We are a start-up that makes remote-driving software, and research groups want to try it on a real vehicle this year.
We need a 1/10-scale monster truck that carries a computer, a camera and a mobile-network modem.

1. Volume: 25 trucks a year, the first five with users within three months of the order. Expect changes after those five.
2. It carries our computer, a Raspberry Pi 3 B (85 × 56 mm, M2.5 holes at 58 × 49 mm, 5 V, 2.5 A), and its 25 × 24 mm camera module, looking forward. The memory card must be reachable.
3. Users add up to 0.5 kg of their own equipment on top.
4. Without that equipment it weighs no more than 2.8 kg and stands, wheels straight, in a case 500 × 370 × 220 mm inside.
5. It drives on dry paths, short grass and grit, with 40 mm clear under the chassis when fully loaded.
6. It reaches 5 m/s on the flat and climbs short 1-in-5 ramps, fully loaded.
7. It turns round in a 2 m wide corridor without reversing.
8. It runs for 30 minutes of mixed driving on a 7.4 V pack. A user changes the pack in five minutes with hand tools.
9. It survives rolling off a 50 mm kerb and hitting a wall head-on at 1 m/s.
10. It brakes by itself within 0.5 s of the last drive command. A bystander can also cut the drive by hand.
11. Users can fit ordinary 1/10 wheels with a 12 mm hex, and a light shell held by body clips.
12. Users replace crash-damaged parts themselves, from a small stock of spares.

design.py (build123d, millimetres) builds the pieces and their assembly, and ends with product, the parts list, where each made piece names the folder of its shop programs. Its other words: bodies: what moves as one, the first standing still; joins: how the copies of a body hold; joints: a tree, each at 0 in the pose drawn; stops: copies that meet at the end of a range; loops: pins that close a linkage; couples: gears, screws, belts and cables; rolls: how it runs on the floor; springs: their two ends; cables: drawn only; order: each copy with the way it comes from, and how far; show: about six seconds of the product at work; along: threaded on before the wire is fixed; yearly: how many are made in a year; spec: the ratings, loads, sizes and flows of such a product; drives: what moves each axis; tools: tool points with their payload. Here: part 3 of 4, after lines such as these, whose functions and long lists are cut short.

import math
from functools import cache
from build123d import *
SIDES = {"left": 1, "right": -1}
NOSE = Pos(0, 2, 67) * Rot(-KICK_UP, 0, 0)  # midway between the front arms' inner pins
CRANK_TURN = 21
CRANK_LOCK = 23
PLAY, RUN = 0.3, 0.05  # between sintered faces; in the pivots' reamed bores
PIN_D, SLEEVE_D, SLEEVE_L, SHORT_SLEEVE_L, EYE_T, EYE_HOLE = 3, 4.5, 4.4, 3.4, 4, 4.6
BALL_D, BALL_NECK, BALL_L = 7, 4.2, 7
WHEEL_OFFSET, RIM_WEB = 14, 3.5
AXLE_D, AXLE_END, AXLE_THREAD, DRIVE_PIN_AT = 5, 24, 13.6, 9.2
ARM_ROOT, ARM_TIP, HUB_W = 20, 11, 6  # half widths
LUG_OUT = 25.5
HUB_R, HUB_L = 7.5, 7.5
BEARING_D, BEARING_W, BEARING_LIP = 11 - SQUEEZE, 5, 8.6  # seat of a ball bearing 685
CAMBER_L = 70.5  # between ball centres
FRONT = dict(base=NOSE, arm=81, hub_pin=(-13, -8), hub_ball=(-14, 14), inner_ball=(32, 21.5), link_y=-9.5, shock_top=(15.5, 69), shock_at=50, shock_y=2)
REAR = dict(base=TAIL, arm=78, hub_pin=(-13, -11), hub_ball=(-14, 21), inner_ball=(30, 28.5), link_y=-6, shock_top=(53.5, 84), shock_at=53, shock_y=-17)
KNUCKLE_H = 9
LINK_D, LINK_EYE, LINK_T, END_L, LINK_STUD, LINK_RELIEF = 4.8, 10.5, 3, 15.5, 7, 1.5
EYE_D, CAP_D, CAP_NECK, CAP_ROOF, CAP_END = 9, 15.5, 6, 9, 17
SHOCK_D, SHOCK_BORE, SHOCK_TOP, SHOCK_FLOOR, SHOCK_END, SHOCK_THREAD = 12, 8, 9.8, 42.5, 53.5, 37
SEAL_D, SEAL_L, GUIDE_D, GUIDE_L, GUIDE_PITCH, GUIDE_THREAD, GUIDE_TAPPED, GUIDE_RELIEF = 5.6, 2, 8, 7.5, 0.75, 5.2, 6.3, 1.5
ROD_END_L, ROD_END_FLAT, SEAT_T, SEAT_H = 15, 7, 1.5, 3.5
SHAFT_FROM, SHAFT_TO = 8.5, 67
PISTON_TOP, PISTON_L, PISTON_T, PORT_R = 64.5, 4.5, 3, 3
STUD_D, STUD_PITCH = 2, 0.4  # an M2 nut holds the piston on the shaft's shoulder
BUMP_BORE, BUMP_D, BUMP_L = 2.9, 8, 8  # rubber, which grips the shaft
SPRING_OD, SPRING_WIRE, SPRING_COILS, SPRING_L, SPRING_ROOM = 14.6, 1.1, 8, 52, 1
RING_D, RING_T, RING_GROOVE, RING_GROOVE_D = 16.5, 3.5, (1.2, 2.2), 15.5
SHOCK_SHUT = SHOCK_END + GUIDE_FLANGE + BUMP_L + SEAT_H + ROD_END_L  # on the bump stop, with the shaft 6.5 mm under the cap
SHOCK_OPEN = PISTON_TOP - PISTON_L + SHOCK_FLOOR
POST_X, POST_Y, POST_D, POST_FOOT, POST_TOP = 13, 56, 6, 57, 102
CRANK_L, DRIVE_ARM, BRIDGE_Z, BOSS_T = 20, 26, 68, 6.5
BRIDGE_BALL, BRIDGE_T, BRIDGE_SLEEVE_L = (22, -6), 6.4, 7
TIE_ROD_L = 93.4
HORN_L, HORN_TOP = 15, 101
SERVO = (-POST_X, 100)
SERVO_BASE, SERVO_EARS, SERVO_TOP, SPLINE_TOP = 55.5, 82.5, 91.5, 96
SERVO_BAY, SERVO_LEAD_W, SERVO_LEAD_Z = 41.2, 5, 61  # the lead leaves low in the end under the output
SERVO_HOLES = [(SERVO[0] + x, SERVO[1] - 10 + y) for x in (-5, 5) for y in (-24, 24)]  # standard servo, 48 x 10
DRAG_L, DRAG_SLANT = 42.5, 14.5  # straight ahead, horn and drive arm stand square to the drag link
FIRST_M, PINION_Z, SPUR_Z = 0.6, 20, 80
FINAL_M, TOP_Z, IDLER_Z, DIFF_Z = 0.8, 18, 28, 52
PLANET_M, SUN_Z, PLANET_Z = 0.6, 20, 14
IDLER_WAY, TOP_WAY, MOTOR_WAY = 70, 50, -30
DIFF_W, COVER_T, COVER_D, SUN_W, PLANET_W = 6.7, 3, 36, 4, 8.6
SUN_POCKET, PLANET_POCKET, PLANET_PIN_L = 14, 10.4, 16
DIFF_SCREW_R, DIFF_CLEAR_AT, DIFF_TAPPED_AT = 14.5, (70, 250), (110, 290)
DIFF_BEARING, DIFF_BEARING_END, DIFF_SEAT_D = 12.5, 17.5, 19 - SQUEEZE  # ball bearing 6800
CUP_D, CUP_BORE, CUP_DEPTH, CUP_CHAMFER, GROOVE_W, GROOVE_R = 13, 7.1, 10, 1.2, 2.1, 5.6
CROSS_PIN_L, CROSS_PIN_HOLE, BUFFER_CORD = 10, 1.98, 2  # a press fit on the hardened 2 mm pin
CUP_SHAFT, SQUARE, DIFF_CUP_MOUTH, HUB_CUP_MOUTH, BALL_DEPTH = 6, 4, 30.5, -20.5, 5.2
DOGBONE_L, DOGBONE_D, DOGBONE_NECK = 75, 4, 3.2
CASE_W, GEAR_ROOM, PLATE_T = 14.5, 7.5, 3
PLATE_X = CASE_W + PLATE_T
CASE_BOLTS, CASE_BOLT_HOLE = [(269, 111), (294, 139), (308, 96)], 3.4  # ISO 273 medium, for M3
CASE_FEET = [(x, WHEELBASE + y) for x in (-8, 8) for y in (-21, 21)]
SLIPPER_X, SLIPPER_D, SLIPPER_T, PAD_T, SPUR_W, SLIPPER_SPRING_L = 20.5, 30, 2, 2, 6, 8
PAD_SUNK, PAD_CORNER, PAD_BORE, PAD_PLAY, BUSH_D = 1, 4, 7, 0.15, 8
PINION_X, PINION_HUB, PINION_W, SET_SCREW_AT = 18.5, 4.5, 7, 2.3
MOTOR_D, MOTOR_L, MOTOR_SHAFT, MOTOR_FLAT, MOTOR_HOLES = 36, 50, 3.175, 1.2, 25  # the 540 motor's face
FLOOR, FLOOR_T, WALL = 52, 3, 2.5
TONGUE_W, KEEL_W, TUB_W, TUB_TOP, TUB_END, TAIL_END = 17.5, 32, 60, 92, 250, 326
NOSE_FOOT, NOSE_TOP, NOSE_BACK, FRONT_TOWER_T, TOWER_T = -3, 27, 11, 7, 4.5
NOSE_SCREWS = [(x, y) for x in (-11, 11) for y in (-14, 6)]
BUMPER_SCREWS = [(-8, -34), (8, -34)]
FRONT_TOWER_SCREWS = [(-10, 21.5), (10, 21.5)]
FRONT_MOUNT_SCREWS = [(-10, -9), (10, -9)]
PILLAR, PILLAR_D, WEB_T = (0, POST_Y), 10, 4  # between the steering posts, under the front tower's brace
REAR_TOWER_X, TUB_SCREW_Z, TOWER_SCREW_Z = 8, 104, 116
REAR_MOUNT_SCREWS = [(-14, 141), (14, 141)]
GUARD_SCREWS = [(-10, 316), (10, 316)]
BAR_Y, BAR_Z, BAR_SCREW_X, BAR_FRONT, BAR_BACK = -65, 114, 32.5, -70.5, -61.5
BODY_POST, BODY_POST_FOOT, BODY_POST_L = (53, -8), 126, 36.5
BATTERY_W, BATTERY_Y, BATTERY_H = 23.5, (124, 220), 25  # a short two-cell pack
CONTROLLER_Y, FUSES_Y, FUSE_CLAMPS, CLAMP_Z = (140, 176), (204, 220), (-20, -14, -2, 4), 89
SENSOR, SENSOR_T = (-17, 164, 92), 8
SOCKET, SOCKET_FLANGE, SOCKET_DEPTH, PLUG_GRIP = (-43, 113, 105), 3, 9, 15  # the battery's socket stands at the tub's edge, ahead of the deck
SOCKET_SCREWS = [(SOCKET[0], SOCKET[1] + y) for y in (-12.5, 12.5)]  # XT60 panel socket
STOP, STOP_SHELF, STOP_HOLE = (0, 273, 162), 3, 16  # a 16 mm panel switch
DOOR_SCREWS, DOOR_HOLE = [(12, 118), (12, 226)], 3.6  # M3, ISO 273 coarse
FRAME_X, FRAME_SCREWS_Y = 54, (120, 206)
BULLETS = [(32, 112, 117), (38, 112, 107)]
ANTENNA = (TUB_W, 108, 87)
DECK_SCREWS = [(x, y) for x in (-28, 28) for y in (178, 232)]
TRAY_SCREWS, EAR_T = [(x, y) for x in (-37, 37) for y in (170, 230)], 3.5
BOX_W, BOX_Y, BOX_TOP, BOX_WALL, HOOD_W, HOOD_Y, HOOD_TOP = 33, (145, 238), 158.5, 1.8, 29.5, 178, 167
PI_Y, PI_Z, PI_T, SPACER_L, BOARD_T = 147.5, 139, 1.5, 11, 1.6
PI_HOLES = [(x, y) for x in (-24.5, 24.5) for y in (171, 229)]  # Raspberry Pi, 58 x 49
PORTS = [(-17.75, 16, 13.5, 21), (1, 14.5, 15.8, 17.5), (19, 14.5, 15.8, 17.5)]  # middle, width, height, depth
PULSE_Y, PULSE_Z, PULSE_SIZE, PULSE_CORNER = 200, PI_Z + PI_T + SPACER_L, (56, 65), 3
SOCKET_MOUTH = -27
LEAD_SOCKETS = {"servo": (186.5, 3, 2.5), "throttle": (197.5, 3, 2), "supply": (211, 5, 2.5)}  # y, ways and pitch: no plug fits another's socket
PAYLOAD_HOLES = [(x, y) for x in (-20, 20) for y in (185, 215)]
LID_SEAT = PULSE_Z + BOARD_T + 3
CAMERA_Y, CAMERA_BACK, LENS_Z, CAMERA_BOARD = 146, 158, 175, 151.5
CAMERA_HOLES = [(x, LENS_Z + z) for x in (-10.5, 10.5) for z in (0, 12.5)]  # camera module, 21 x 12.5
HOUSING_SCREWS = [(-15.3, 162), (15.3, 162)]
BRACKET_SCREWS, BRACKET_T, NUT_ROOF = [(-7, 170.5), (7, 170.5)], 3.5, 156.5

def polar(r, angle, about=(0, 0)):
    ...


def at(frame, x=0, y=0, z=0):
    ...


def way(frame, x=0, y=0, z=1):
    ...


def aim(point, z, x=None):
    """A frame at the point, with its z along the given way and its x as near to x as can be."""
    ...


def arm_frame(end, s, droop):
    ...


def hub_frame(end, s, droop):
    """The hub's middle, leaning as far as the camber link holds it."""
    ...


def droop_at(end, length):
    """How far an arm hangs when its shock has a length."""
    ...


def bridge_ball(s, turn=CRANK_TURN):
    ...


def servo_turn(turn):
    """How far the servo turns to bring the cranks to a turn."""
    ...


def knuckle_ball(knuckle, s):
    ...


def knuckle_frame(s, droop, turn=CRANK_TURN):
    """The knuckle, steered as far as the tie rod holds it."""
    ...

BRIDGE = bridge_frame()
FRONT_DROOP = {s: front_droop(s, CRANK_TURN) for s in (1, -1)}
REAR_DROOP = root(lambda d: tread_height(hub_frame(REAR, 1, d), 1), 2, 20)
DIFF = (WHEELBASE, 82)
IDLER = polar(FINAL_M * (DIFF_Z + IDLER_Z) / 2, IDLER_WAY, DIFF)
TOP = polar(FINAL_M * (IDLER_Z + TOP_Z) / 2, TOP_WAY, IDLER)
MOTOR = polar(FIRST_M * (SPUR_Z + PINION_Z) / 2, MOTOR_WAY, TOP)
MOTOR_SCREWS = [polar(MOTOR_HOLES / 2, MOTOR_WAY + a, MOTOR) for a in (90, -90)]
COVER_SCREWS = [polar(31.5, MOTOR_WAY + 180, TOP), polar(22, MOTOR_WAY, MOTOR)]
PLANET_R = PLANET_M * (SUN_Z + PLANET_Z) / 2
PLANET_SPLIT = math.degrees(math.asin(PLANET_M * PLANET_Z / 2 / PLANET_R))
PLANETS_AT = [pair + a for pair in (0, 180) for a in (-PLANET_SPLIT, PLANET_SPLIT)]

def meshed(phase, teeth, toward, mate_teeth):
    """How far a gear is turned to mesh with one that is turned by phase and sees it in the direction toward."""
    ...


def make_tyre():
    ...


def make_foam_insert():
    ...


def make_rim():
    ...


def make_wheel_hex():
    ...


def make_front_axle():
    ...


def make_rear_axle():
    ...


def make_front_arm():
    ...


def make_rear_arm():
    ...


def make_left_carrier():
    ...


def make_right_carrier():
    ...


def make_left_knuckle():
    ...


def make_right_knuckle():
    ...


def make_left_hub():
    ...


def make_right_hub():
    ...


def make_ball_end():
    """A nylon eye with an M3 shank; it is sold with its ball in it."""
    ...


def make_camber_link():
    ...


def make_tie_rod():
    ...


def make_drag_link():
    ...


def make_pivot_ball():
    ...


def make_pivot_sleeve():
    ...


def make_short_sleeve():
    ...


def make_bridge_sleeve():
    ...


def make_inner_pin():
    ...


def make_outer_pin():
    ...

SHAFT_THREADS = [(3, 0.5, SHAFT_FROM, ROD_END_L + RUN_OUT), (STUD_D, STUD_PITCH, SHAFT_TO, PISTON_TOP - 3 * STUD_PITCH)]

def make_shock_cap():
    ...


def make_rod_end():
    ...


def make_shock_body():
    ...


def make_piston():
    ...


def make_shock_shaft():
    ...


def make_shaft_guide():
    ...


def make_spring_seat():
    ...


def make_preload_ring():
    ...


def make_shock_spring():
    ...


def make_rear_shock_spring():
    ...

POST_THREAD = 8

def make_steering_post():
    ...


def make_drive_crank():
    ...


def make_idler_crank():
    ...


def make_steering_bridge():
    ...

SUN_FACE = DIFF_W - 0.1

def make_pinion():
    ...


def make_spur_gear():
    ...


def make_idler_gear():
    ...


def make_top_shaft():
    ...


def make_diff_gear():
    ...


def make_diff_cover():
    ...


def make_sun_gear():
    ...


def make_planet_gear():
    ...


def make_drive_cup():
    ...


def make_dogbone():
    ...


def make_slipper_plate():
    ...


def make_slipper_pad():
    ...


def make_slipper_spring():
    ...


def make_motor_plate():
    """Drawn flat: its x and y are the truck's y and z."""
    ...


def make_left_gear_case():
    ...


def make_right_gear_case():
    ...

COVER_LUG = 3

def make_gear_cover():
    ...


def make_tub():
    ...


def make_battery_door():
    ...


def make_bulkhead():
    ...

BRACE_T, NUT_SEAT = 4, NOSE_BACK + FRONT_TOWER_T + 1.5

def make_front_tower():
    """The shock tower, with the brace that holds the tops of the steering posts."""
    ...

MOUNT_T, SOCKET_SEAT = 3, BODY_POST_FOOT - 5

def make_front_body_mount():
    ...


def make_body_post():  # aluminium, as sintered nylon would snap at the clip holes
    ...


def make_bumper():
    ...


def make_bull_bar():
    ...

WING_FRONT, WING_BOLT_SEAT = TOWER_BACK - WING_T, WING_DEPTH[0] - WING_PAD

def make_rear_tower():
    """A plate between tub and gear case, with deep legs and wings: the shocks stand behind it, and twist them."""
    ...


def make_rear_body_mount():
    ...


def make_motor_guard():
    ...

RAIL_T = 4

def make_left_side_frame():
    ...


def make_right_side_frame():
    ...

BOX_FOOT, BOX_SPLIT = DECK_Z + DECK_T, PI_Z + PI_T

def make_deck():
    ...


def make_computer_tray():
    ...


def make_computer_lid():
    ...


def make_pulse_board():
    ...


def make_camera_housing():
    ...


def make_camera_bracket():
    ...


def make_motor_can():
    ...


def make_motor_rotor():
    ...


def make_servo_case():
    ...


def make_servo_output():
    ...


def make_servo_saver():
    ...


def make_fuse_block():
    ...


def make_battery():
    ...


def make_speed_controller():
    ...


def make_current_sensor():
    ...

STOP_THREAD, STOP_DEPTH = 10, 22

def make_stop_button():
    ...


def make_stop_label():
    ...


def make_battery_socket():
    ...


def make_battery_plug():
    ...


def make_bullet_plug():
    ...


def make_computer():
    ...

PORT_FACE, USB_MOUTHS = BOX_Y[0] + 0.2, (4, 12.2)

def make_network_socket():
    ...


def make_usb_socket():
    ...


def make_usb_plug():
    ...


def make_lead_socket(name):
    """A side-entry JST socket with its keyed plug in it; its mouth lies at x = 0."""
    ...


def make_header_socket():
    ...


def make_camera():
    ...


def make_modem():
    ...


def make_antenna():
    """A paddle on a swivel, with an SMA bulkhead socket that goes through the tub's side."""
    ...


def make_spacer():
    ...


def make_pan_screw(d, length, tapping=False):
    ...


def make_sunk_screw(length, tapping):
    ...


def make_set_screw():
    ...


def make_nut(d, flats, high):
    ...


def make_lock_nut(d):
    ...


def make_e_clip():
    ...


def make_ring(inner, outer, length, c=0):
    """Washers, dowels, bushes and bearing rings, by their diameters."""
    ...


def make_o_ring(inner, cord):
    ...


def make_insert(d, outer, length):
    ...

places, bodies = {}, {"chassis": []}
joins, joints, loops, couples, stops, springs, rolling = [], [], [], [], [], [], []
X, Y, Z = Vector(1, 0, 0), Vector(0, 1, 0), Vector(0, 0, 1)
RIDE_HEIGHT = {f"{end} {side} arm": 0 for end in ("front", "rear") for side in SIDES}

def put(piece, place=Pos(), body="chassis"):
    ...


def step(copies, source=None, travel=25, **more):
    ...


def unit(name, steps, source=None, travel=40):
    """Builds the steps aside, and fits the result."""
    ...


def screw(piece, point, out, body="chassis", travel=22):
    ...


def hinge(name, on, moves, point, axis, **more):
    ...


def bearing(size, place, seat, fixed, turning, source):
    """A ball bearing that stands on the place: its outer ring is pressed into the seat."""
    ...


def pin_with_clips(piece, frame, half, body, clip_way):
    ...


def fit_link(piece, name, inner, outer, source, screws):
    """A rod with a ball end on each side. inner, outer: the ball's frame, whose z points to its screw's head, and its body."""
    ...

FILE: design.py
def fit_shock(name, end, s, droop, arm_body):
    # An emulsion shock, filled with silicone oil to 7 mm under the lip: that air takes up the shaft's volume, at 0.7 bar on the bump stop.
    along = way(end["base"], 0, 1, 0)
    top = at(end["base"], s * end["shock_top"][0], end["shock_y"], end["shock_top"][1])
    foot = at(arm_frame(end, s, droop), s * end["shock_at"], end["shock_y"])
    length, up = (top - foot).length, (top - foot).normalized()
    upper, lower = aim(top, up, along.cross(up)), aim(foot, up, along.cross(up))
    case, shaft = f"{name} shock", f"{name} shock shaft"
    seat_z = ROD_END_L + SEAT_T
    body, guide, cap = put("Shock body", upper, case), put("Shaft guide", upper, case), put("Shock cap", upper, case)
    piston, seat = put("Piston", lower, shaft), put("Spring seat", lower * Pos(0, 0, ROD_END_L), shaft)
    spring = put("Shock spring" if end is FRONT else "Rear shock spring", lower * Pos(0, 0, seat_z), case)
    stem, bump = put("Shock shaft", lower, shaft), put("Bump stop", lower * Pos(0, 0, ROD_END_L + SEAT_H), shaft)
    joins.append([bump, stem, "press"])
    steps = [step(body), step(put("Shaft seal", upper * Pos(0, 0, GUIDE_L + SEAL_L / 2 - SHOCK_END), case), -up, 12), step(guide, -up, 12),
             *unit(f"{name} piston", [step(stem), step(piston, up, 25), step(put("Piston nut", lower * Pos(0, 0, PISTON_TOP), shaft), up, 8)], up, 85),
             step(put("Preload ring", lower * Pos(0, 0, seat_z + SPRING_L), case), up, 25),
             step(put("Cap seal", upper * Pos(0, 0, -(CAP_ROOF + SHOCK_TOP) / 2), case), up, 5), step(cap, up, 15),
             step(spring, -up, 65), step(bump, -up, 20), step(seat, -up, 15), step(put("Rod end", lower, shaft), -up, 12),
             *[step(put("Pivot sleeve", aim(p - along * SLEEVE_L / 2, along), b), along, 8) for p, b in ((top, "chassis"), (foot, arm_body))]]
    hinge(case, "chassis", case, top, along)
    joints.append({"name": shaft, "type": "slide", "on": case, "moves": shaft, "at": list(at(upper, z=-SHOCK_FLOOR)), "axis": list(up)})
    loops.append({"between": [shaft, arm_body], "at": list(foot), "axis": list(along)})
    springs.append({"copy": spring, "from": [shaft, list(at(lower, z=seat_z))], "to": [case, list(at(lower, z=seat_z + SPRING_L))]})
    # The shock's stroke ends the arm's travel; a positive angle lifts the wheel.
    travel = [round(droop - droop_at(end, stroke), 2) for stroke in (SHOCK_OPEN, SHOCK_SHUT)]
    hinge(arm_body, "chassis", arm_body, arm_frame(end, s, droop).position, along * -s, range=travel, holds_by=[spring, seat], lifted=True)
    stops.extend({"joint": arm_body, "at": angle, "between": pair} for angle, pair in zip(travel, ([piston, body], [bump, guide])))
    return unit(case, steps, along.cross(up) * s, 25), top, foot


def fit_axle(name, hub, hub_body, frame, s, axle):
    """Bearings, axle, cross pin and hex in a hub; and the wheel, which goes on last."""
    wheel, out = f"{name} wheel", way(frame, s, 0, 0)
    spindle = aim(frame.position, out, way(frame, 0, 1, 0))
    steps = [bearing(685, spindle * Pos(0, 0, z), hub, hub_body, wheel, out * side) for z, side in ((-HUB_L, -1), (HUB_L - BEARING_W, 1))]
    steps += [step(put(axle, spindle, wheel), -out, 40), step(put("Wheel pin", spindle * Pos(-5, 0, DRIVE_PIN_AT) * Rot(0, 90, 0), wheel),
            way(spindle, 1, 0, 0), 12),
              step(put("Wheel hex", spindle, wheel), out, 20)]
    middle = spindle * Pos(0, 0, WHEEL_OFFSET)
    tread = aim(middle.position, out * s, way(frame, 0, 1, 0))
    tyre, rim = put("Tyre", tread, wheel), put("Rim", middle, wheel)
    joins.append([tyre, rim, "glue"])
    hinge(wheel, hub_body, wheel, frame.position, out * s)
    rolling.append([wheel, tyre])
    shod = [step(rim), step(put("Foam insert", tread, wheel), out, 70), step(tyre, out, 75)]
    return steps, [*unit(wheel, shod, out, 45), step(put("Wheel nut", middle * Pos(0, 0, RIM_WEB), wheel), out, 35)]


def fit_arm(piece, name, end, s, droop):
    frame = arm_frame(end, s, droop)
    body, up = f"{name} arm", way(frame)
    first = [step(put(piece, frame * Rot(0, 90 - 90 * s, 0), body), way(frame, s, 0, 0), 15),
             *pin_with_clips("Inner pin", frame, LUG_OUT, "chassis", way(frame, s, 0, 0))]
    hinge(f"{name} hub", body, f"{name} hub", at(frame, s * end["arm"]), way(frame, 0, 1, 0))
    return body, first, pin_with_clips("Outer pin", frame * Pos(s * end["arm"], 0, 0), ARM_TIP, body, -up)


def camber_link(name, end, s, hub, inner_head):
    along = way(end["base"], 0, 1, 0)
    inner = aim(at(end["base"], s * end["inner_ball"][0], end["link_y"], end["inner_ball"][1]), along * inner_head)
    outer = aim(at(hub, s * end["hub_ball"][0], end["link_y"], end["hub_ball"][1]), -along)
    built, screws = fit_link("Camber link", f"{name} camber link", (inner, "chassis"), (outer, f"{name} hub"), -along if inner_head < 0 else Z,
                             ["Screw 2.9x16"] * 2)
    return built + screws


def front_corner(side, s):
    name, droop, along = f"front {side}", FRONT_DROOP[s], way(NOSE, 0, 1, 0)
    hub, steered, hub_body, knuckle_body = hub_frame(FRONT, s, droop), knuckle_frame(s, droop), f"front {side} hub", f"{side} kingpin"
    arm_body, arm_steps, outer_pin = fit_arm("Front arm", name, FRONT, s, droop)
    knuckle = put(f"{side.title()} knuckle", steered, knuckle_body)
    hinge(knuckle_body, hub_body, knuckle_body, hub.position, way(hub))
    axle, wheel = fit_axle(name, knuckle, knuckle_body, steered, s, "Front axle")
    upright = [step(put(f"{side.title()} carrier", hub, hub_body)), *unit(f"{side} knuckle", [step(knuckle), *axle], way(hub, s, 0, 0), 25)]
    for up in (way(hub), -way(hub)):
        upright += [step(put("Short sleeve", aim(hub.position + up * KNUCKLE_H, up), knuckle_body), up, 8),
                    screw("Screw 2.9x9.5", hub.position + up * (KNUCKLE_H + SHORT_SLEEVE_L), up, knuckle_body)]
    shock, top, foot = fit_shock(name, FRONT, s, droop, arm_body)
    corner = [*arm_steps, *shock, *unit(f"{side} upright", upright, way(hub, s, 0, 0), 20), *outer_pin,
              screw("Screw M3x25", top - along * SLEEVE_L / 2, -along, travel=28),
              step(put("Lock nut", aim(top + along * (NUT_SEAT - FRONT["shock_y"]), along)), along, 8),
              screw("Screw 2.9x25", foot + along * (15 - FRONT["shock_y"]), along, arm_body, 28), *camber_link(name, FRONT, s, hub, -1)]
    tie_rod, screws = fit_link("Tie rod", f"{side} tie rod", (bridge_ball(s), "bridge"), (knuckle_ball(steered, s), knuckle_body), Z,
                               ["Screw 2.9x13"] * 2)
    return dict(corner=corner, tie_rod=[*tie_rod, screws[0]], tie_screw=screws[1], wheel=wheel)


def buffer(mouth, out, body):
    return step(put("Cup buffer", aim(mouth - out * (CUP_DEPTH - BUFFER_CORD / 2), out), body), out, 15)


def fit_dogbone(side, s, hub):
    """Each cross pin slides, swings and turns in its cup's grooves, and an O-ring on each cup's floor keeps the dogbone in both cups."""
    name, outer = f"{side} dogbone", at(hub, s * (HUB_CUP_MOUTH + BALL_DEPTH))
    ends = (Vector(outer.X - s * math.sqrt(DOGBONE_L ** 2 - (outer.Z - DIFF[1]) ** 2), *DIFF), outer)
    steps = [step(put("Dogbone", aim((ends[0] + ends[1]) / 2, ends[1] - ends[0], Y), name))]
    for place, point, cup_body, axis in zip(("inner", "outer"), ends, (f"{side} drive cup", f"rear {side} wheel"), (X, way(hub, 1, 0, 0))):
        pin = f"{side} {place} cross pin"
        steps.append(step(put("Cross pin", aim(point - Y * CROSS_PIN_L / 2, Y), pin), Y, 12))
        joints.append({"name": pin, "type": "turn-slide", "on": cup_body, "moves": pin, "at": list(point), "axis": list(axis),
                       "about": list(axis.cross(Y))})
    hinge(name, f"{side} inner cross pin", name, ends[0], Y)
    loops.extend({"between": [name, pin], "at": list(ends[1] + Y * y), "axis": list(Y)} for y in (-2.5, 2.5))
    return [buffer(Vector(s * DIFF_CUP_MOUTH, *DIFF), X * s, f"{side} drive cup"), *unit(name, steps, X * s, 12)]


def rear_corner(side, s):
    name, frame = f"rear {side}", hub_frame(REAR, s, REAR_DROOP)
    arm_body, arm_steps, outer_pin = fit_arm("Rear arm", name, REAR, s, REAR_DROOP)
    hub = put(f"{side.title()} hub", frame, f"{name} hub")
    axle, wheel = fit_axle(name, hub, f"{name} hub", frame, s, "Rear axle")
    axle.append(buffer(at(frame, s * HUB_CUP_MOUTH), way(frame, -s, 0, 0), f"{name} wheel"))
    shock, top, foot = fit_shock(name, REAR, s, REAR_DROOP, arm_body)
    corner = [*arm_steps, *fit_dogbone(side, s, frame), *unit(f"{name} upright", [step(hub), *axle], way(frame, s, 0, 0), 20), *outer_pin, *shock,
              screw("Screw M3x30", (top.X, WING_BOLT_SEAT, top.Z), -Y, travel=33), step(put("Lock nut", aim(top + Y * SLEEVE_L / 2, Y)), Y, 8),
              screw("Screw 2.9x13", foot - Y * SLEEVE_L / 2, -Y, arm_body), *camber_link(name, REAR, s, frame, 1)]
    return dict(corner=corner, wheel=wheel)


def shaft_frame(centre, turn=0, x=0, s=1):
    """A frame on a shaft across the truck, turned from +y toward +z; s = -1 points it to the right."""
    return aim((x, *centre), X * s, (0, *polar(1, turn)))


def planet_turns(carrier):
    """The turn of one pair of planets, and of the right sun, while the left sun stands at 0."""
    first = meshed(0, SUN_Z, carrier - PLANET_SPLIT, PLANET_Z)
    second = meshed(first, PLANET_Z, carrier + 90, PLANET_Z)
    return first, second, meshed(second, PLANET_Z, carrier + PLANET_SPLIT + 180, SUN_Z)


CARRIER_TURN = -(planet_turns(0)[2] % (360 / SUN_Z)) / 2  # both cups' grooves lie level
IDLER_TURN = meshed(CARRIER_TURN, DIFF_Z, IDLER_WAY, IDLER_Z)
TOP_TURN = meshed(IDLER_TURN, IDLER_Z, TOP_WAY, TOP_Z)
MOTOR_TURN = (meshed(TOP_TURN, SPUR_Z, MOTOR_WAY, PINION_Z) - MOTOR_WAY) % (360 / PINION_Z) + MOTOR_WAY


def mesh(follows, drive, ratio, *between):
    couples.append({"follows": follows, "drive": drive, "ratio": ratio, "between": list(between)})


def differential(halves):
    body, sides, suns = "differential", {}, {}
    ring_gear = put("Diff gear", shaft_frame(DIFF, CARRIER_TURN), body)
    hinge(body, "chassis", body, (0, *DIFF), X, after=RIDE_HEIGHT)
    for side, s in SIDES.items():
        cup_body, level = f"{side} drive cup", shaft_frame(DIFF, s=s)
        cover, suns[s] = put("Diff cover", shaft_frame(DIFF, CARRIER_TURN, s=s), body), put("Sun gear", level, cup_body)
        hinge(cup_body, body, cup_body, (s * DIFF_BEARING, *DIFF), X)
        sides[s] = unit(f"{side} diff side", [step(cover), bearing(6800, level * Pos(0, 0, DIFF_BEARING), halves[s], "chassis", body, X * s),
                                              step(put("Drive cup", level, cup_body), X * s, 20),
                                              step(suns[s], X * -s, 10), screw("Screw M2.5x6", (s * (SUN_FACE - SUN_W), *DIFF), X * -s, cup_body)],
                                              X * s, 20)
    steps, planets = [step(ring_gear), *sides[-1]], []
    for k, angle in enumerate(PLANETS_AT):
        centre, name = polar(PLANET_R, CARRIER_TURN + angle, DIFF), f"planet {k + 1}"
        planets.append(put("Planet gear", shaft_frame(centre, planet_turns(CARRIER_TURN)[k % 2], s=(1, -1)[k % 2]), name))
        steps += [step(put("Planet pin", shaft_frame(centre, x=-PLANET_PIN_L / 2), body), X, 20), step(planets[k], X, 20)]
        hinge(name, body, name, (0, *centre), X)
        if k % 2:
            mesh(name, f"planet {k}", -1, planets[k], planets[k - 1])
        else:
            mesh(name, "left drive cup", -SUN_Z / PLANET_Z, planets[k], suns[1])
    mesh("right drive cup", "planet 2", -PLANET_Z / SUN_Z, suns[-1], planets[1])
    steps += sides[1]
    steps += [screw("Screw M2.5x20", (s * (DIFF_W + COVER_T), *polar(DIFF_SCREW_R, CARRIER_TURN + s * a, DIFF)), X * s, body, 25) for s in (1, -1)
              for a in DIFF_CLEAR_AT]
    return ring_gear, unit("differential", steps, X, 40)


def gearbox():
    halves = {s: put(f"{side.title()} gear case") for side, s in SIDES.items()}
    ring_gear, diff = differential(halves)
    idler, top = put("Idler gear", shaft_frame(IDLER, IDLER_TURN), "idler"), put("Top shaft", shaft_frame(TOP, TOP_TURN), "top shaft")
    seated = lambda s: [bearing(685, shaft_frame(centre, x=s * GEAR_ROOM, s=s), halves[s], "chassis", body, X) | {"travel": 45} for centre,
                        body in ((IDLER, "idler"), (TOP, "top shaft"))]
    steps = [step(halves[-1]), *seated(-1), *diff, step(idler, X, 30), step(top, X, 30), *seated(1), step(halves[1], X, 55),
             step(put("Motor plate", shaft_frame((0, 0), x=CASE_W)), X, 40),
             *[screw("Screw M3x30", (2 - CASE_W, *bolt), -X, travel=35) for bolt in CASE_BOLTS]]
    stacked = lambda piece, x: put(piece, shaft_frame(TOP, TOP_TURN, x), "top shaft")
    x = SLIPPER_X + SLIPPER_T + PAD_T - PAD_SUNK
    spur, bush = stacked("Spur gear", x), stacked("Spur bush", x + PAD_SUNK)
    joins.append([bush, spur, "press"])
    pads = [step(stacked("Slipper pad", x + offset), X * s, 6) for offset, s in ((PAD_SUNK - PAD_T, -1), (SPUR_W - PAD_SUNK, 1))]
    steps += [step(stacked("Slipper plate", SLIPPER_X), X, 32), *unit("spur", [step(spur), step(bush, X, 8), *pads], X, 32)]
    x += SPUR_W - PAD_SUNK + PAD_T
    for piece, thickness in (("Slipper plate", SLIPPER_T), ("Slipper spring", SLIPPER_SPRING_L), ("Washer M4", 0.8), ("Slipper nut", 0)):
        steps.append(step(stacked(piece, x), X, 32))
        x += thickness
    for name, centre in (("idler", IDLER), ("top shaft", TOP), ("motor", MOTOR)):
        hinge(name, "chassis", name, (0, *centre), X)
    mesh("idler", "differential", -DIFF_Z / IDLER_Z, idler, ring_gear)
    mesh("top shaft", "idler", -IDLER_Z / TOP_Z, top, idler)
    return steps


def motor():
    rotor, pinion_frame = put("Motor rotor", shaft_frame(MOTOR, MOTOR_TURN, CASE_W), "motor"), shaft_frame(MOTOR, MOTOR_TURN, PINION_X)
    pinion = put("Pinion", pinion_frame, "motor")
    steps = [step([put("Motor can", shaft_frame(MOTOR, MOTOR_WAY, CASE_W)), rotor], -X, 25),
             *[screw("Screw M3x8", (PLATE_X, *hole), X) for hole in MOTOR_SCREWS],
              step(pinion, X, 18), screw("Set screw", at(pinion_frame, MOTOR_FLAT + 4, 0, SET_SCREW_AT), way(pinion_frame, 1, 0, 0), "motor", 8)]
    mesh("motor", "top shaft", -SPUR_Z / PINION_Z, pinion, "Spur gear-1")
    return steps

def steering():
    steps, cranks = [], {}
    for side, s, piece in (("right", -1, "Drive crank"), ("left", 1, "Idler crank")):
        foot, body = Pos(s * POST_X, POST_Y, 0), f"{side} crank"
        cranks[s] = foot * Rot(0, 0, CRANK_TURN)
        steps += [step(put("Steering post", foot), Z, 10), screw("Sunk screw M3x12", at(foot, z=FLOOR), -Z), step(put(piece, cranks[s], body), Z, 50)]
        hinge(body, "chassis", body, at(foot, z=BRIDGE_Z), Z)
    steps.append(step(put("Steering bridge", BRIDGE, "bridge"), Z, 15))
    for side, s in SIDES.items():
        pivot = at(BRIDGE, s * POST_X, 0, -PLAY)
        steps += [step(put("Bridge sleeve", Pos(pivot), f"{side} crank"), Z, 10), screw("Screw 2.9x13", pivot + Z * BRIDGE_SLEEVE_L, Z, f"{side} crank")]
    hinge("bridge", "right crank", "bridge", at(BRIDGE, -POST_X, 0, BRIDGE_T / 2), Z)
    loops.append({"between": ["bridge", "left crank"], "at": list(at(BRIDGE, POST_X, 0, BRIDGE_T / 2)), "axis": list(Z)})
    horn = Pos(*SERVO, 0) * Rot(0, 0, servo_turn(CRANK_TURN) - DRAG_SLANT)
    steps += [step([put("Servo case", Pos(*SERVO, 0)), put("Servo output", horn, "horn")], Z, 45),
              *[screw("Screw 2.9x9.5", (*hole, SERVO_EARS + 2.5), Z) for hole in SERVO_HOLES],
              step(put("Servo saver", horn, "horn"), Z, 12), screw("Screw M3x10", at(horn, z=HORN_TOP), Z, "horn")]
    hinge("steering", "chassis", "horn", at(horn, z=SERVO_TOP), Z, range=[round(servo_turn(s * CRANK_LOCK) - servo_turn(CRANK_TURN), 1)
            for s in (-1, 1)], after=RIDE_HEIGHT)
    ball = HORN_TOP + BALL_L / 2
    ends = (horn * Pos(-HORN_L, 0, ball), "horn"), (cranks[-1] * Pos(*polar(DRIVE_ARM, 180 - DRAG_SLANT), ball), "right crank")
    built, screws = fit_link("Drag link", "drag link", *ends, Z, ["Screw M3x12", "Screw 2.9x13"])
    return steps + built + screws


def computer():
    tray, board, pulse = put("Computer tray"), put("Computer"), put("Pulse board", Pos(0, PULSE_Y, PULSE_Z))
    inserts = [put("Insert M2.5", Pos(x, y, PI_Z)) for x, y in PI_HOLES]
    ports = [put("Network socket"), *[put("USB socket", Pos(port[0], PORT_FACE, BOX_SPLIT)) for port in PORTS[1:]]]
    sockets = [put(f"{name.title()} socket", Pos(SOCKET_MOUTH, y, PULSE_Z + BOARD_T)) for name, (y, *_) in LEAD_SOCKETS.items()]
    lid, mounts = put("Computer lid"), [put("Insert M3", Pos(x, y, HOOD_TOP)) for x, y in PAYLOAD_HOLES]
    header, plug = put("Header socket"), put("USB plug", Pos(PORTS[2][0], PORT_FACE, BOX_SPLIT + USB_MOUTHS[1]))
    joins.extend([*([insert, tray, "press"] for insert in inserts), *([insert, lid, "press"] for insert in mounts),
                  *([part, pulse, "solder"] for part in (*sockets, header)),
                  *([port, board, "solder"] for port in ports), [plug, ports[2], "press"]])
    camera = [step(put("Camera bracket")), step(put("Camera"), -Y, 15), *[screw("Screw 2x6", (x, CAMERA_BOARD, z), -Y) for x, z in CAMERA_HOLES],
              step(put("Camera housing"), -Y, 20), *[screw("Screw 2x6", (x, CAMERA_BACK + 2, z), Y) for x, z in HOUSING_SCREWS]]
    top = [step(lid), step(mounts, Z, 8), step([put("Nut M3", Pos(x, y, NUT_ROOF - 2.4)) for x, y in BRACKET_SCREWS], -Z, 20),
           *unit("camera", camera, Z, 20), *[screw("Screw M3x8", (x, y, BOX_TOP + BRACKET_T), Z) for x, y in BRACKET_SCREWS]]
    box = [step(tray), step(inserts, Z, 8), step([board, *ports], Z, 25), *[step(put("Spacer", Pos(x, y, BOX_SPLIT)), Z, 20) for x, y in PI_HOLES],
           *unit("pulse board", [step(pulse), step(sockets, Z, 10), step(header, -Z, 10)], Z, 20), *unit("lid", top, Z, 35),
           *[screw("Screw M2.5x8", (x, y, LID_SEAT), Z) for x, y in PI_HOLES]]
    return [*unit("computer", box, Z, 30), *[screw("Screw 2.9x13", (x, y, BOX_FOOT + EAR_T), Z) for x, y in TRAY_SCREWS], step(plug, -Y, 15)]


def power(tub):
    taped = [put(piece) for piece in ("Speed controller", "Current sensor", "Fuse block")]
    connector, bullets = [put(piece, Pos(SOCKET)) for piece in ("Battery socket", "Battery plug")], [put("Bullet plug", aim(point, Y)) for point in BULLETS]
    inserts = [put("Insert M3", aim((x, y, FLOOR + FLOOR_T), -Z)) for x, y in DOOR_SCREWS]
    joins.extend([part, tub, "glue"] for part in taped)  # foam tape
    joins.extend([insert, tub, "press"] for insert in inserts)  # knurled, and set hot
    joins.extend([bullet, tub, "snap"] for bullet in bullets)
    return [step(inserts, -Z, 12), step(put("Battery"), -Z, 40), step(put("Battery door"), -Z, 10),
            *[screw("Sunk screw M3x8", (x, y, FLOOR), -Z) for x, y in DOOR_SCREWS],
            step(taped, Z, 25), step(connector, Z, 25), *[screw("Screw 2.9x13", (*hole, SOCKET[2] + SOCKET_FLANGE), Z) for hole in SOCKET_SCREWS],
            step(bullets, X, 16),
            step(put("Antenna", Pos(ANTENNA)), X, 15), step(put("Antenna nut", aim(Vector(ANTENNA) - X * WALL, -X)), -X, 8)]


def truck():
    tub, nose_up, nose_back = put("Tub"), way(NOSE), way(NOSE, 0, 1, 0)
    fronts = [front_corner(side, s) for side, s in SIDES.items()]
    front_end = [step(put("Bulkhead", NOSE)), step(put("Front tower"), nose_back, 20),
                 *[screw("Screw 2.9x16", at(NOSE, x, NOSE_BACK + FRONT_TOWER_T, z), nose_back) for x, z in FRONT_TOWER_SCREWS],
                 *[s for corner in fronts for s in corner["corner"]]]
    mount = [step(put("Front body mount"))]
    for x in (-BODY_POST[0], BODY_POST[0]):
        mount += [step(put("Body post", Pos(x, BODY_POST[1], BODY_POST_FOOT)), Z, 10),
                  screw("Screw M3x12", (x, BODY_POST[1], SOCKET_SEAT), -Z, travel=30)]
    rear_mount, label = put("Rear body mount"), put("Stop label")
    joins.append([label, rear_mount, "glue"])  # self-adhesive
    stop = [step(rear_mount), step(put("Stop button", Pos(STOP)), Z, 30),
            step(put("Stop button nut", aim(Vector(STOP) - Z * STOP_SHELF, -Z, Y)), -Z, 30), step(label, Z, 10)]
    rear_end = [*gearbox(), step(put("Rear tower"), -Y, 25), *[screw("Screw 2.9x13", (s * REAR_TOWER_X, TUB_END, TOWER_SCREW_Z), -Y) for s in (1, -1)]]
    rears = [rear_corner(side, s) for side, s in SIDES.items()]
    rear_end += [*[s for corner in rears for s in corner["corner"]],
                 *unit("rear body mount", stop, Z, 30), *[screw("Screw 2.9x16", (x, WING_FRONT, z), -Y) for x, z in REAR_MOUNT_SCREWS],
                 *motor(), step(put("Gear cover"), X, 35),
                 *[screw("Screw M3x6", (PLATE_X + COVER_LUG, *hole), X) for hole in COVER_SCREWS]]
    deck, modem = put("Deck"), put("Modem")
    joins.append([modem, deck, "glue"])  # foam tape
    under_nose = lambda holes: [screw("Sunk screw 3x10", at(NOSE, x, y, NOSE_FOOT - FLOOR_T), -nose_up) for x, y in holes]
    under_tail = lambda holes: [screw("Sunk screw 3x10", (x, y, FLOOR), -Z) for x, y in holes]
    return [step(tub), *unit("rear end", rear_end, Y, 90), *under_tail(CASE_FEET),
            *[screw("Screw 2.9x16", (s * REAR_TOWER_X, TUB_END - WALL, TUB_SCREW_Z), -Y) for s in (1, -1)],
            step(put("Motor guard"), Y, 25), *under_tail(GUARD_SCREWS), *steering(), *[s for corner in fronts for s in corner["tie_rod"]],
            *unit("front end", front_end, -nose_back, 80), *under_nose(NOSE_SCREWS),
            *[screw("Screw M3x10", (s * POST_X, POST_Y, POST_TOP + BRACE_T), Z) for s in (1, -1)],
            screw("Screw 2.9x16", (*PILLAR, POST_TOP + BRACE_T), Z),
            *[corner["tie_screw"] for corner in fronts], *unit("body mount", mount, -nose_back, 30),
            *[screw("Screw 2.9x9.5", at(NOSE, x, y, NOSE_TOP + MOUNT_T), nose_up) for x, y in FRONT_MOUNT_SCREWS],
            step(put("Bumper"), -nose_back, 30), *under_nose(BUMPER_SCREWS), step(put("Bull bar"), -Y, 15),
            *[screw("Screw 2.9x16", (s * BAR_SCREW_X, BAR_FRONT, BAR_Z), -Y) for s in (1, -1)],
            *power(tub), *[step(put(f"{side.title()} side frame"), Z, 20) for side in SIDES],
            *[screw("Screw 2.9x13", (s * FRAME_X, y, TUB_TOP + RAIL_T), Z) for s in (1, -1) for y in FRAME_SCREWS_Y],
            *unit("deck", [step(deck), step(modem, -Z, 10)], Z, 25), *[screw("Sunk screw 3x10", (x, y, BOX_FOOT), Z) for x, y in DECK_SCREWS],
            *computer(), *[s for corner in fronts + rears for s in corner["wheel"]]]


order = truck()


def copies(piece, part):
    return [place * part for place in places[piece]]


if __name__ == "__main__":
    assembly = Compound(children=[
        *copies("Tub", make_tub()),  # Tub
        *copies("Front arm", make_front_arm()),  # Front arm
        *copies("Inner pin", make_inner_pin()),  # Inner pin
        *copies("E-clip", make_e_clip()),  # E-clip
        *copies("Outer pin", make_outer_pin()),  # Outer pin
        *copies("Left knuckle", make_left_knuckle()),  # Left knuckle
        *copies("Bearing 685 outer ring", make_ring(7.3, 11, 5, 0.3)),  # Bearing 685 outer ring
        *copies("Bearing 685 inner ring", make_ring(5, 6.9, 5)),  # Bearing 685 inner ring
        *copies("Front axle", make_front_axle()),  # Front axle
        *copies("Wheel pin", make_ring(0, 2, 10, 0.2)),  # Wheel pin
        *copies("Wheel hex", make_wheel_hex()),  # Wheel hex
        *copies("Tyre", make_tyre()),  # Tyre
        *copies("Rim", make_rim()),  # Rim
        *copies("Foam insert", make_foam_insert()),  # Foam insert
        *copies("Wheel nut", make_lock_nut(4)),  # Wheel nut
        *copies("Left carrier", make_left_carrier()),  # Left carrier
        *copies("Short sleeve", make_short_sleeve()),  # Short sleeve
        *copies("Screw 2.9x9.5", make_pan_screw(2.9, 9.5, True)),  # Screw 2.9x9.5
        *copies("Shock body", make_shock_body()),  # Shock body
        *copies("Shaft guide", make_shaft_guide()),  # Shaft guide
        *copies("Shock cap", make_shock_cap()),  # Shock cap
        *copies("Piston", make_piston()),  # Piston
        *copies("Piston nut", make_nut(STUD_D, 4, 1.6)),  # Piston nut
        *copies("Spring seat", make_spring_seat()),  # Spring seat
        *copies("Shock spring", make_shock_spring()),  # Shock spring
        *copies("Rear shock spring", make_rear_shock_spring()),  # Rear shock spring
        *copies("Bump stop", make_ring(BUMP_BORE, BUMP_D, BUMP_L, 0.5)),  # Bump stop
        *copies("Shaft seal", make_o_ring(3, 1.5)),  # Shaft seal
        *copies("Shock shaft", make_shock_shaft()),  # Shock shaft
        *copies("Preload ring", make_preload_ring()),  # Preload ring
        *copies("Cap seal", make_o_ring(8.5, 1)),  # Cap seal
        *copies("Rod end", make_rod_end()),  # Rod end
        *copies("Pivot sleeve", make_pivot_sleeve()),  # Pivot sleeve
        *copies("Screw M3x25", make_pan_screw(3, 25)),  # Screw M3x25
        *copies("Lock nut", make_lock_nut(3)),  # Lock nut
        *copies("Screw 2.9x25", make_pan_screw(2.9, 25, True)),  # Screw 2.9x25
        *copies("Camber link", make_camber_link()),  # Camber link
        *copies("Ball end", make_ball_end()),  # Ball end
        *copies("Pivot ball", make_pivot_ball()),  # Pivot ball
        *copies("Screw 2.9x16", make_pan_screw(2.9, 16, True)),  # Screw 2.9x16
        *copies("Tie rod", make_tie_rod()),  # Tie rod
        *copies("Screw 2.9x13", make_pan_screw(2.9, 13, True)),  # Screw 2.9x13
        *copies("Right knuckle", make_right_knuckle()),  # Right knuckle
        *copies("Right carrier", make_right_carrier()),  # Right carrier
        *copies("Bulkhead", make_bulkhead()),  # Bulkhead
        *copies("Front tower", make_front_tower()),  # Front tower
        *copies("Front body mount", make_front_body_mount()),  # Front body mount
        *copies("Body post", make_body_post()),  # Body post
        *copies("Screw M3x12", make_pan_screw(3, 12)),  # Screw M3x12
        *copies("Left gear case", make_left_gear_case()),  # Left gear case
        *copies("Right gear case", make_right_gear_case()),  # Right gear case
        *copies("Diff gear", make_diff_gear()),  # Diff gear
        *copies("Diff cover", make_diff_cover()),  # Diff cover
        *copies("Sun gear", make_sun_gear()),  # Sun gear
        *copies("Bearing 6800 outer ring", make_ring(13.3, 19, 5, 0.3)),  # Bearing 6800 outer ring
        *copies("Bearing 6800 inner ring", make_ring(10, 12.9, 5)),  # Bearing 6800 inner ring
        *copies("Drive cup", make_drive_cup()),  # Drive cup
        *copies("Screw M2.5x6", make_pan_screw(2.5, 6)),  # Screw M2.5x6
        *copies("Planet gear", make_planet_gear()),  # Planet gear
        *copies("Planet pin", make_ring(0, 3, PLANET_PIN_L, 0.3)),  # Planet pin
        *copies("Screw M2.5x20", make_pan_screw(2.5, 20)),  # Screw M2.5x20
        *copies("Idler gear", make_idler_gear()),  # Idler gear
        *copies("Top shaft", make_top_shaft()),  # Top shaft
        *copies("Motor plate", make_motor_plate()),  # Motor plate
        *copies("Screw M3x30", make_pan_screw(3, 30)),  # Screw M3x30
        *copies("Slipper plate", make_slipper_plate()),  # Slipper plate
        *copies("Slipper pad", make_slipper_pad()),  # Slipper pad
        *copies("Spur gear", make_spur_gear()),  # Spur gear
        *copies("Spur bush", make_ring(AXLE_D + 0.03, BUSH_D, SPUR_W - 2 * PAD_SUNK, 0.3)),  # Spur bush
        *copies("Slipper spring", make_slipper_spring()),  # Slipper spring
        *copies("Washer M4", make_ring(4.3, 9, 0.8)),  # Washer M4
        *copies("Slipper nut", make_lock_nut(4)),  # Slipper nut
        *copies("Rear tower", make_rear_tower()),  # Rear tower
        *copies("Rear body mount", make_rear_body_mount()),  # Rear body mount
        *copies("Stop button", make_stop_button()),  # Stop button
        *copies("Stop button nut", make_nut(STOP_HOLE, 19, 3)),  # Stop button nut
        *copies("Stop label", make_stop_label()),  # Stop label
        *copies("Rear arm", make_rear_arm()),  # Rear arm
        *copies("Left hub", make_left_hub()),  # Left hub
        *copies("Rear axle", make_rear_axle()),  # Rear axle
        *copies("Dogbone", make_dogbone()),  # Dogbone
        *copies("Cross pin", make_ring(0, 2, CROSS_PIN_L, 0.2)),  # Cross pin
        *copies("Cup buffer", make_o_ring(3, BUFFER_CORD)),  # Cup buffer
        *copies("Right hub", make_right_hub()),  # Right hub
        *copies("Motor rotor", make_motor_rotor()),  # Motor rotor
        *copies("Pinion", make_pinion()),  # Pinion
        *copies("Motor can", make_motor_can()),  # Motor can
        *copies("Screw M3x8", make_pan_screw(3, 8)),  # Screw M3x8
        *copies("Set screw", make_set_screw()),  # Set screw
        *copies("Gear cover", make_gear_cover()),  # Gear cover
        *copies("Screw M3x6", make_pan_screw(3, 6)),  # Screw M3x6
        *copies("Deck", make_deck()),  # Deck
        *copies("Modem", make_modem()),  # Modem
        *copies("Sunk screw 3x10", make_sunk_screw(10, True)),  # Sunk screw 3x10
        *copies("Motor guard", make_motor_guard()),  # Motor guard
        *copies("Steering post", make_steering_post()),  # Steering post
        *copies("Sunk screw M3x12", make_sunk_screw(12, False)),  # Sunk screw M3x12
        *copies("Drive crank", make_drive_crank()),  # Drive crank
        *copies("Idler crank", make_idler_crank()),  # Idler crank
        *copies("Steering bridge", make_steering_bridge()),  # Steering bridge
        *copies("Bridge sleeve", make_bridge_sleeve()),  # Bridge sleeve
        *copies("Servo case", make_servo_case()),  # Servo case
        *copies("Servo output", make_servo_output()),  # Servo output
        *copies("Servo saver", make_servo_saver()),  # Servo saver
        *copies("Screw M3x10", make_pan_screw(3, 10)),  # Screw M3x10
        *copies("Drag link", make_drag_link()),  # Drag link
        *copies("Bumper", make_bumper()),  # Bumper
        *copies("Bull bar", make_bull_bar()),  # Bull bar
        *copies("Speed controller", make_speed_controller()),  # Speed controller
        *copies("Current sensor", make_current_sensor()),  # Current sensor
        *copies("Fuse block", make_fuse_block()),  # Fuse block
        *copies("Battery socket", make_battery_socket()),  # Battery socket
        *copies("Battery plug", make_battery_plug()),  # Battery plug
        *copies("Bullet plug", make_bullet_plug()),  # Bullet plug
        *copies("Insert M3", make_insert(3, 4, 5.7)),  # Insert M3
        *copies("Battery", make_battery()),  # Battery
        *copies("Battery door", make_battery_door()),  # Battery door
        *copies("Sunk screw M3x8", make_sunk_screw(8, False)),  # Sunk screw M3x8
        *copies("Antenna", make_antenna()),  # Antenna
        *copies("Antenna nut", make_nut(6.35, 8, 2)),  # Antenna nut
        *copies("Left side frame", make_left_side_frame()),  # Left side frame
        *copies("Right side frame", make_right_side_frame()),  # Right side frame
        *copies("Computer tray", make_computer_tray()),  # Computer tray
        *copies("Computer", make_computer()),  # Computer
        *copies("Pulse board", make_pulse_board()),  # Pulse board
        *copies("Insert M2.5", make_insert(2.5, 3.5, 4)),  # Insert M2.5
        *copies("Network socket", make_network_socket()),  # Network socket
        *copies("USB socket", make_usb_socket()),  # USB socket
        *copies("Servo socket", make_lead_socket("servo")),  # Servo socket
        *copies("Throttle socket", make_lead_socket("throttle")),  # Throttle socket
        *copies("Supply socket", make_lead_socket("supply")),  # Supply socket
        *copies("Header socket", make_header_socket()),  # Header socket
        *copies("USB plug", make_usb_plug()),  # USB plug
        *copies("Camera bracket", make_camera_bracket()),  # Camera bracket
        *copies("Camera", make_camera()),  # Camera
        *copies("Screw 2x6", make_pan_screw(2, 6, True)),  # Screw 2x6
        *copies("Camera housing", make_camera_housing()),  # Camera housing
        *copies("Spacer", make_spacer()),  # Spacer
        *copies("Computer lid", make_computer_lid()),  # Computer lid
        *copies("Nut M3", make_nut(3, 5.5, 2.4)),  # Nut M3
        *copies("Screw M2.5x8", make_pan_screw(2.5, 8)),  # Screw M2.5x8
    ])


# Supply rails and what they feed
#   7.4 V, 27 A peak: the pack, with its own protection, through the keyed plug, the current sensor, a 20 A fuse and 16 AWG leads to the speed
#     controller, and on to the motor
#   7.4 V, 2.5 A: from a 4 A fuse in the fuse block to the pulse board's own fuse and regulator
#   5 V, 3 A: the pulse board's regulator, which holds it down to 5.6 V from the pack, through the header to the computer; camera by its ribbon,
#     modem by USB
#   3.3 V, 20 mA: on the pulse board, for its microcontroller and, along the supply lead, the current sensor
#   6 V, 2 A: the controller's own regulator, along the throttle lead, across the pulse board and down the servo lead
#   Servo and speed controller take their pulses from the microcontroller. It brakes to neutral 0.25 s after the computer's last command, and when
#   the current sensor has read over 12 A for 2 s. The stop button opens the controller's switch lead, which turns the motor and the servo's 6 V off;
#   the computer runs until the plug is drawn. The controller brakes through the motor, and there is no holding brake.
def cable(d, colour, *points):
    return {"d": d, "finish": colour, "through": [["chassis", list(p[:3]), *([list(p[3])] if len(p) > 3 else [])] for p in points]}


def lead(socket, colours, *route, shift=0):
    """A flat lead from a socket of the pulse board, along the route."""
    points = [(SOCKET_MOUTH - 2, LEAD_SOCKETS[socket][0] + shift, PULSE_Z + 4.3, (-1, 0, 0)), *route]
    side, cores = Y, [[] for _ in colours]
    for before, p, after in zip([points[0], *points], points, [*points[1:], points[-1]]):
        run = Vector(p[3]) if len(p) > 3 else (Vector(after[:3]) - Vector(before[:3])).normalized()
        side = (side - run * side.dot(run)).normalized()
        for k, core in enumerate(cores):
            core.append((*(Vector(p[:3]) + side * 1.4 * (k - 1)), *p[3:]))
    return [cable(1.3, colour, *core) for colour, core in zip(colours, cores)]


RED, BLACK, WHITE, YELLOW, BLUE = "#b3261e plastic", "black rubber", "#e6e2da plastic", "#b5a324 plastic", "#24508f plastic"
UP, DOWN, AHEAD, BACK = (0, 0, 1), (0, 0, -1), (0, -1, 0), (0, 1, 0)
PACK_TOP, PLUG_TOP, POLES = FLOOR + FLOOR_T + BATTERY_H, SOCKET[2] + SOCKET_FLANGE + PLUG_GRIP, (SOCKET[1] - 3.6, SOCKET[1] + 3.6)
TERMINALS = [at(shaft_frame(MOTOR, MOTOR_WAY, CASE_W), s * 11, 0, -MOTOR_L - 5) for s in (1, -1)]
cables = [
    cable(2.6, RED, (-19, 131, PACK_TOP, UP), (-19, 131, 120, UP), (-31, 124, 134), (SOCKET[0], POLES[1], PLUG_TOP, DOWN)),
    cable(2.6, BLACK, (-12, 131, PACK_TOP, UP), (-13, 128, 114), (-30, 117, 134), (SOCKET[0], POLES[0], PLUG_TOP, DOWN)),
    cable(2.6, RED, (SOCKET[0], POLES[1], SOCKET[2] - SOCKET_DEPTH, DOWN), (-37, 119, 85), (-29, 132, 86), (-22, 148, 91), (*SENSOR, BACK),
          (FUSE_CLAMPS[0], FUSES_Y[0], CLAMP_Z, BACK)),
    cable(2.6, BLACK, (SOCKET[0], POLES[0], SOCKET[2] - SOCKET_DEPTH, DOWN), (-37, 110, 85), (-28, 118, 84), (-29, 128, 90), (-33, 147, 93), (-31, 170, 94),
          (-19, 186, 97), (FUSE_CLAMPS[1], FUSES_Y[0], CLAMP_Z, BACK)),
    *[cable(2.6, colour, (x, FUSES_Y[0], CLAMP_Z, AHEAD), (x + 6, 190, 93), (x + 12, CONTROLLER_Y[1], CLAMP_Z, AHEAD))
      for x, colour in zip(FUSE_CLAMPS[2:], (RED, BLACK))],
    *[cable(1.3, colour, (s - 3, CONTROLLER_Y[1], 92, BACK), (s - 3, 187, 103), (s - 3, 200, 119), (s - 3, 230, 126), (2 * s, 250, 128, BACK),
            (3 * s, STOP[1] - 7, 128.5, BACK), (3 * s, STOP[1], STOP[2] - STOP_DEPTH - 4, UP)) for s, colour in ((-1, RED), (1, BLACK))],
    cable(2.6, YELLOW, (2, 140, 92, (0, -1, 0)), (3, 124, 108), (10, 104, 124), (22, 84, 125, (1, 0, -0.3)), (32, 97, 117, (0, 1, 0)),
          (32, 102, 117, (0, 1, 0))),
    cable(2.6, BLUE, (12, 140, 90, (0, -1, 0)), (13, 122, 101), (16, 100, 114), (27, 86, 113, (1, 0, -0.3)), (38, 98, 107, (0, 1, 0)),
          (38, 102, 107, (0, 1, 0))),
    cable(2.6, YELLOW, (32, 127, 117, (0, 1, 0)), (26, 150, 113), (8, 195, 110), (-24, 236, 114), (-30, 256, 114), (-44, 296, 108), (-53, 324, 100),
          (*TERMINALS[0], (1, 0, 0))),
    cable(2.6, BLUE, (38, 127, 107, (0, 1, 0)), (30, 152, 107), (10, 198, 105), (-26, 236, 108), (-33, 256, 108), (-48, 284, 114), (-54, 304, 119),
          (*TERMINALS[1], (1, 0, 0))),
    *lead("servo", (WHITE, RED, BLACK), (-37, 181, 154), (-37, 166, 147), (-38, 156, 134), (-43, 145, 122), (-55, 131, 111), (-72, 116, 102),
          (-76, 102, 99), (-62, 91, 97), (-46, 87, 92), (-33, 93, 82), (-27, 103, 71), (-26, 113, 63), (-18, 118, SERVO_LEAD_Z),
          (SERVO[0], SERVO[1] + 13, SERVO_LEAD_Z, AHEAD)),
    *lead("throttle", (WHITE, RED, BLACK), (-42, 191, 153), (-43, 168, 147), (-42, 152, 137), (-31, 144, 127), (-17, 139, 114), (-6, 132, 102),
          (-3, 130, 93), (-4, CONTROLLER_Y[0], 88, BACK)),
    *lead("supply", (RED, BLACK), (-38, 212, 148), (-41, 208, 132), (-39, 207, 112), (-35, 209, 96), (-24, 211, 89, (1, 0, 0)), shift=4.5),
    *lead("supply", (RED, YELLOW, BLACK), (-37.5, 205, 148), (-38, 200, 132), (-33, 192, 114), (-25, 177, 107),
          (SENSOR[0], SENSOR[1], SENSOR[2] + 7, DOWN), shift=-2.5),
    cable(3, BLACK, (PORTS[2][0], PORT_FACE - 13, 144.7, (0, 0, -1)), (19, 132.2, 138, (0, 0, -1)), (17, 145, 126, (0, 1, 0)),
          (14, 160, 126, (0, 1, 0))),
    cable(1.8, BLACK, (21, 160, 126, (0, -1, 0)), (30, 146, 126), (43, 130, 112), (44, 120, 98), (44, 112, 89),
          (TUB_W - WALL - 5, *ANTENNA[1:], (1, 0, 0))),
    cable(0.3, WHITE, (-16, 188, 145.5, (0, 0, 1)), (-12, 180, 148.5), (0, 168, 148.5), (0, 164.8, 153, (0, 0, 1)), (0, 164.8, 160, (0, 0, 1)),
          (0, 160, 163, (0, -1, 0)), (0, 157, 163, (0, -1, 0)), (0, 154, 165.6, (0, 0, 1))),
]

NYLON, STEEL, BLUED, ANODISED, BLUE_ANODISED = "#33322f plastic", "steel", "blackened steel", "#2e2e2e anodised", "#2f78a8 anodised"
PRINTED = ["Tub", "Battery door", "Bulkhead", "Front tower", "Front body mount", "Bumper", "Bull bar", "Rear tower", "Rear body mount", "Motor guard",
           "Left side frame", "Right side frame",
           "Front arm", "Rear arm", "Left carrier", "Right carrier", "Left knuckle", "Right knuckle", "Left hub", "Right hub",
           "Drive crank", "Idler crank", "Steering bridge", "Left gear case", "Right gear case", "Gear cover",
           "Deck", "Computer tray", "Computer lid", "Camera housing", "Camera bracket"]


def made(name, material, finish, *threads, **more):
    return {name: {"folder": name.lower().replace(" ", "_"), "material": material, "finish": finish,
                   **({"threads": list(threads)} if threads else {}), **more}}


def thread(male, d, pitch, a, b):
    point = lambda p: list(p) if isinstance(p, tuple) else [0, 0, p]
    return {"male": male, "d": d, "pitch": pitch, "from": point(a), "to": point(b)}


def bought(what, finish, material, grams, *threads, **more):
    return {"bought": what, "finish": finish, "material": material, "grams": grams, **({"threads": list(threads)} if threads else {}), **more}


MOTOR_UNIT = "brushed 540 motor 7.4 V 27 turns, 15000 rpm, 0.02 N m rated, 0.15 N m stalled"
SERVO_UNIT = "standard steering servo 6 V, 0.6 N m, 58 rpm, 120 degrees of travel"
END_UNIT = "nylon ball end M3 with a 7 mm steel pivot ball"
PI_UNIT, PLUG_UNIT = "single-board computer Raspberry Pi 3 B, 5 V 2.5 A", "keyed battery connector pair XT60, panel socket and plug, 60 A"
STOP_UNIT = "latching mushroom stop button, 16 mm, turn to release, one breaking contact 30 V 3 A"
pieces = {
    **{name: piece for each in PRINTED for name, piece in made(each, "PA12", NYLON).items()},
    **made("Rim", "PA12", "#1d1d1d plastic"),
    **made("Tyre", "rubber NR", "#302f2d plastic"),
    **made("Wheel hex", "aluminium 6061-T6", "aluminium"),
    **made("Front axle", "alloy steel 42CrMo4", "zinc steel"),
    **made("Body post", "aluminium 7075-T6", ANODISED, thread(False, 3, 0.5, 0, POST_THREAD)),
    **made("Rear axle", "case-hardening steel 16MnCr5", BLUED),
    **made("Inner pin", "stainless steel 303", STEEL),
    **made("Outer pin", "stainless steel 303", STEEL),
    **{name: piece for each, length in (("Camber link", CAMBER_L), ("Tie rod", TIE_ROD_L), ("Drag link", DRAG_L))
       for name, piece in made(each, "aluminium 7075-T6", ANODISED, *[thread(True, 3, 0.5, s * (length / 2 - END_L + LINK_STUD),
               s * (length / 2 - END_L + LINK_RELIEF)) for s in (1, -1)]).items()},
    **made("Pivot sleeve", "brass C360", "brass"),
    **made("Short sleeve", "brass C360", "brass"),
    **made("Bridge sleeve", "brass C360", "brass"),
    **made("Steering post", "stainless steel 303", STEEL),
    **made("Shock body", "aluminium 6061-T6", ANODISED, thread(True, SHOCK_D, 1, -SHOCK_TOP - 2.2, -SHOCK_THREAD),
           thread(False, GUIDE_D, GUIDE_PITCH, -SHOCK_END, GUIDE_TAPPED - SHOCK_END)),
    **made("Shock cap", "aluminium 6061-T6", ANODISED, thread(False, SHOCK_D, 1, -CAP_END, -CAP_ROOF - 1.6)),
    **made("Preload ring", "aluminium 6061-T6", BLUE_ANODISED, thread(False, SHOCK_D, 1, 0, RING_T)),
    **made("Spring seat", "aluminium 6061-T6", BLUE_ANODISED),
    **made("Rod end", "aluminium 6061-T6", ANODISED, thread(False, 3, 0.5, ROD_END_L, SHAFT_FROM - 1)),
    **made("Shock shaft", "stainless steel 303", "chrome", *[thread(True, *sizes) for sizes in SHAFT_THREADS]),
    **made("Piston", "acetal (POM)", "white plastic"),
    **made("Shaft guide", "acetal (POM)", "#2f78a8 plastic", thread(True, GUIDE_D, GUIDE_PITCH, GUIDE_THREAD - SHOCK_END, GUIDE_RELIEF - SHOCK_END)),
    **made("Shock spring", "spring steel", "#2f4f6b paint"),
    **made("Rear shock spring", "spring steel", "#2f4f6b paint"),
    **made("Pinion", "brass C360", "brass"),
    **made("Spur gear", "acetal (POM)", "white plastic"),
    **made("Top shaft", "case-hardening steel 16MnCr5", BLUED),
    **made("Idler gear", "case-hardening steel 16MnCr5", BLUED),
    **made("Diff gear", "acetal (POM)", "white plastic"),
    **made("Diff cover", "aluminium 6061-T6", "aluminium"),
    **made("Sun gear", "alloy steel 42CrMo4", BLUED),
    **made("Planet gear", "brass C360", "brass"),
    **made("Drive cup", "case-hardening steel 16MnCr5", BLUED),
    **made("Dogbone", "alloy steel 42CrMo4", BLUED),
    **made("Motor plate", "aluminium 6061-T6", "aluminium"),
    **made("Slipper plate", "stainless steel 304", STEEL),
    **made("Slipper pad", "cork", "cork"),
    **made("Slipper spring", "spring steel", STEEL),
    **made("Pulse board", "FR4", "green plastic"),
    "Ball end": bought(END_UNIT, NYLON, "PA6", 0.5, thread(False, 3, 0.5, (END_L, 0, 0), (END_L - LINK_STUD - 1, 0, 0))),
    "Pivot ball": bought(END_UNIT, BLUED, "steel", 1),
    "Motor can": bought(MOTOR_UNIT, "zinc steel", "steel", 110, *[thread(False, 3, 0.5, (0, y, 0), (0, y, -6))
            for y in (-MOTOR_HOLES / 2, MOTOR_HOLES / 2)]),
    "Motor rotor": bought(MOTOR_UNIT, STEEL, "steel", 55),
    "Servo case": bought(SERVO_UNIT, "black plastic", "ABS", 42),
    "Servo output": bought(SERVO_UNIT, "brass", "brass", 3, thread(False, 3, 0.5, SPLINE_TOP, SPLINE_TOP - 7)),
    "Servo saver": bought("servo saver for a 25-tooth spline, steel C-springs, gives at 0.6 N m, with a 15 mm aluminium arm", "black plastic", "PA6",
                          7, thread(False, 3, 0.5, (-HORN_L, 0, HORN_TOP), (-HORN_L, 0, HORN_TOP - 5.5))),
    "Fuse block": bought("two-way fuse block with return bar and screw clamps, mini blade fuses 20 A and 4 A, 32 V", "black plastic", "PA6", 12),
    "Battery": bought("lithium polymer pack 2S 7.4 V 4000 mAh with protection board and thermistor, leads at the top", "#23324a plastic", "ABS", 200),
    "Speed controller": bought("brushed speed controller 7.4 V 60 A with brake, switch lead, 6 V 2 A regulator, and cut-off on low voltage or lost signal",
                               "black plastic", "ABS", 40),
    "Stop button": bought(STOP_UNIT, "#c0281e plastic", "PA6", 12, thread(True, STOP_HOLE, 1, 0, -STOP_THREAD)),
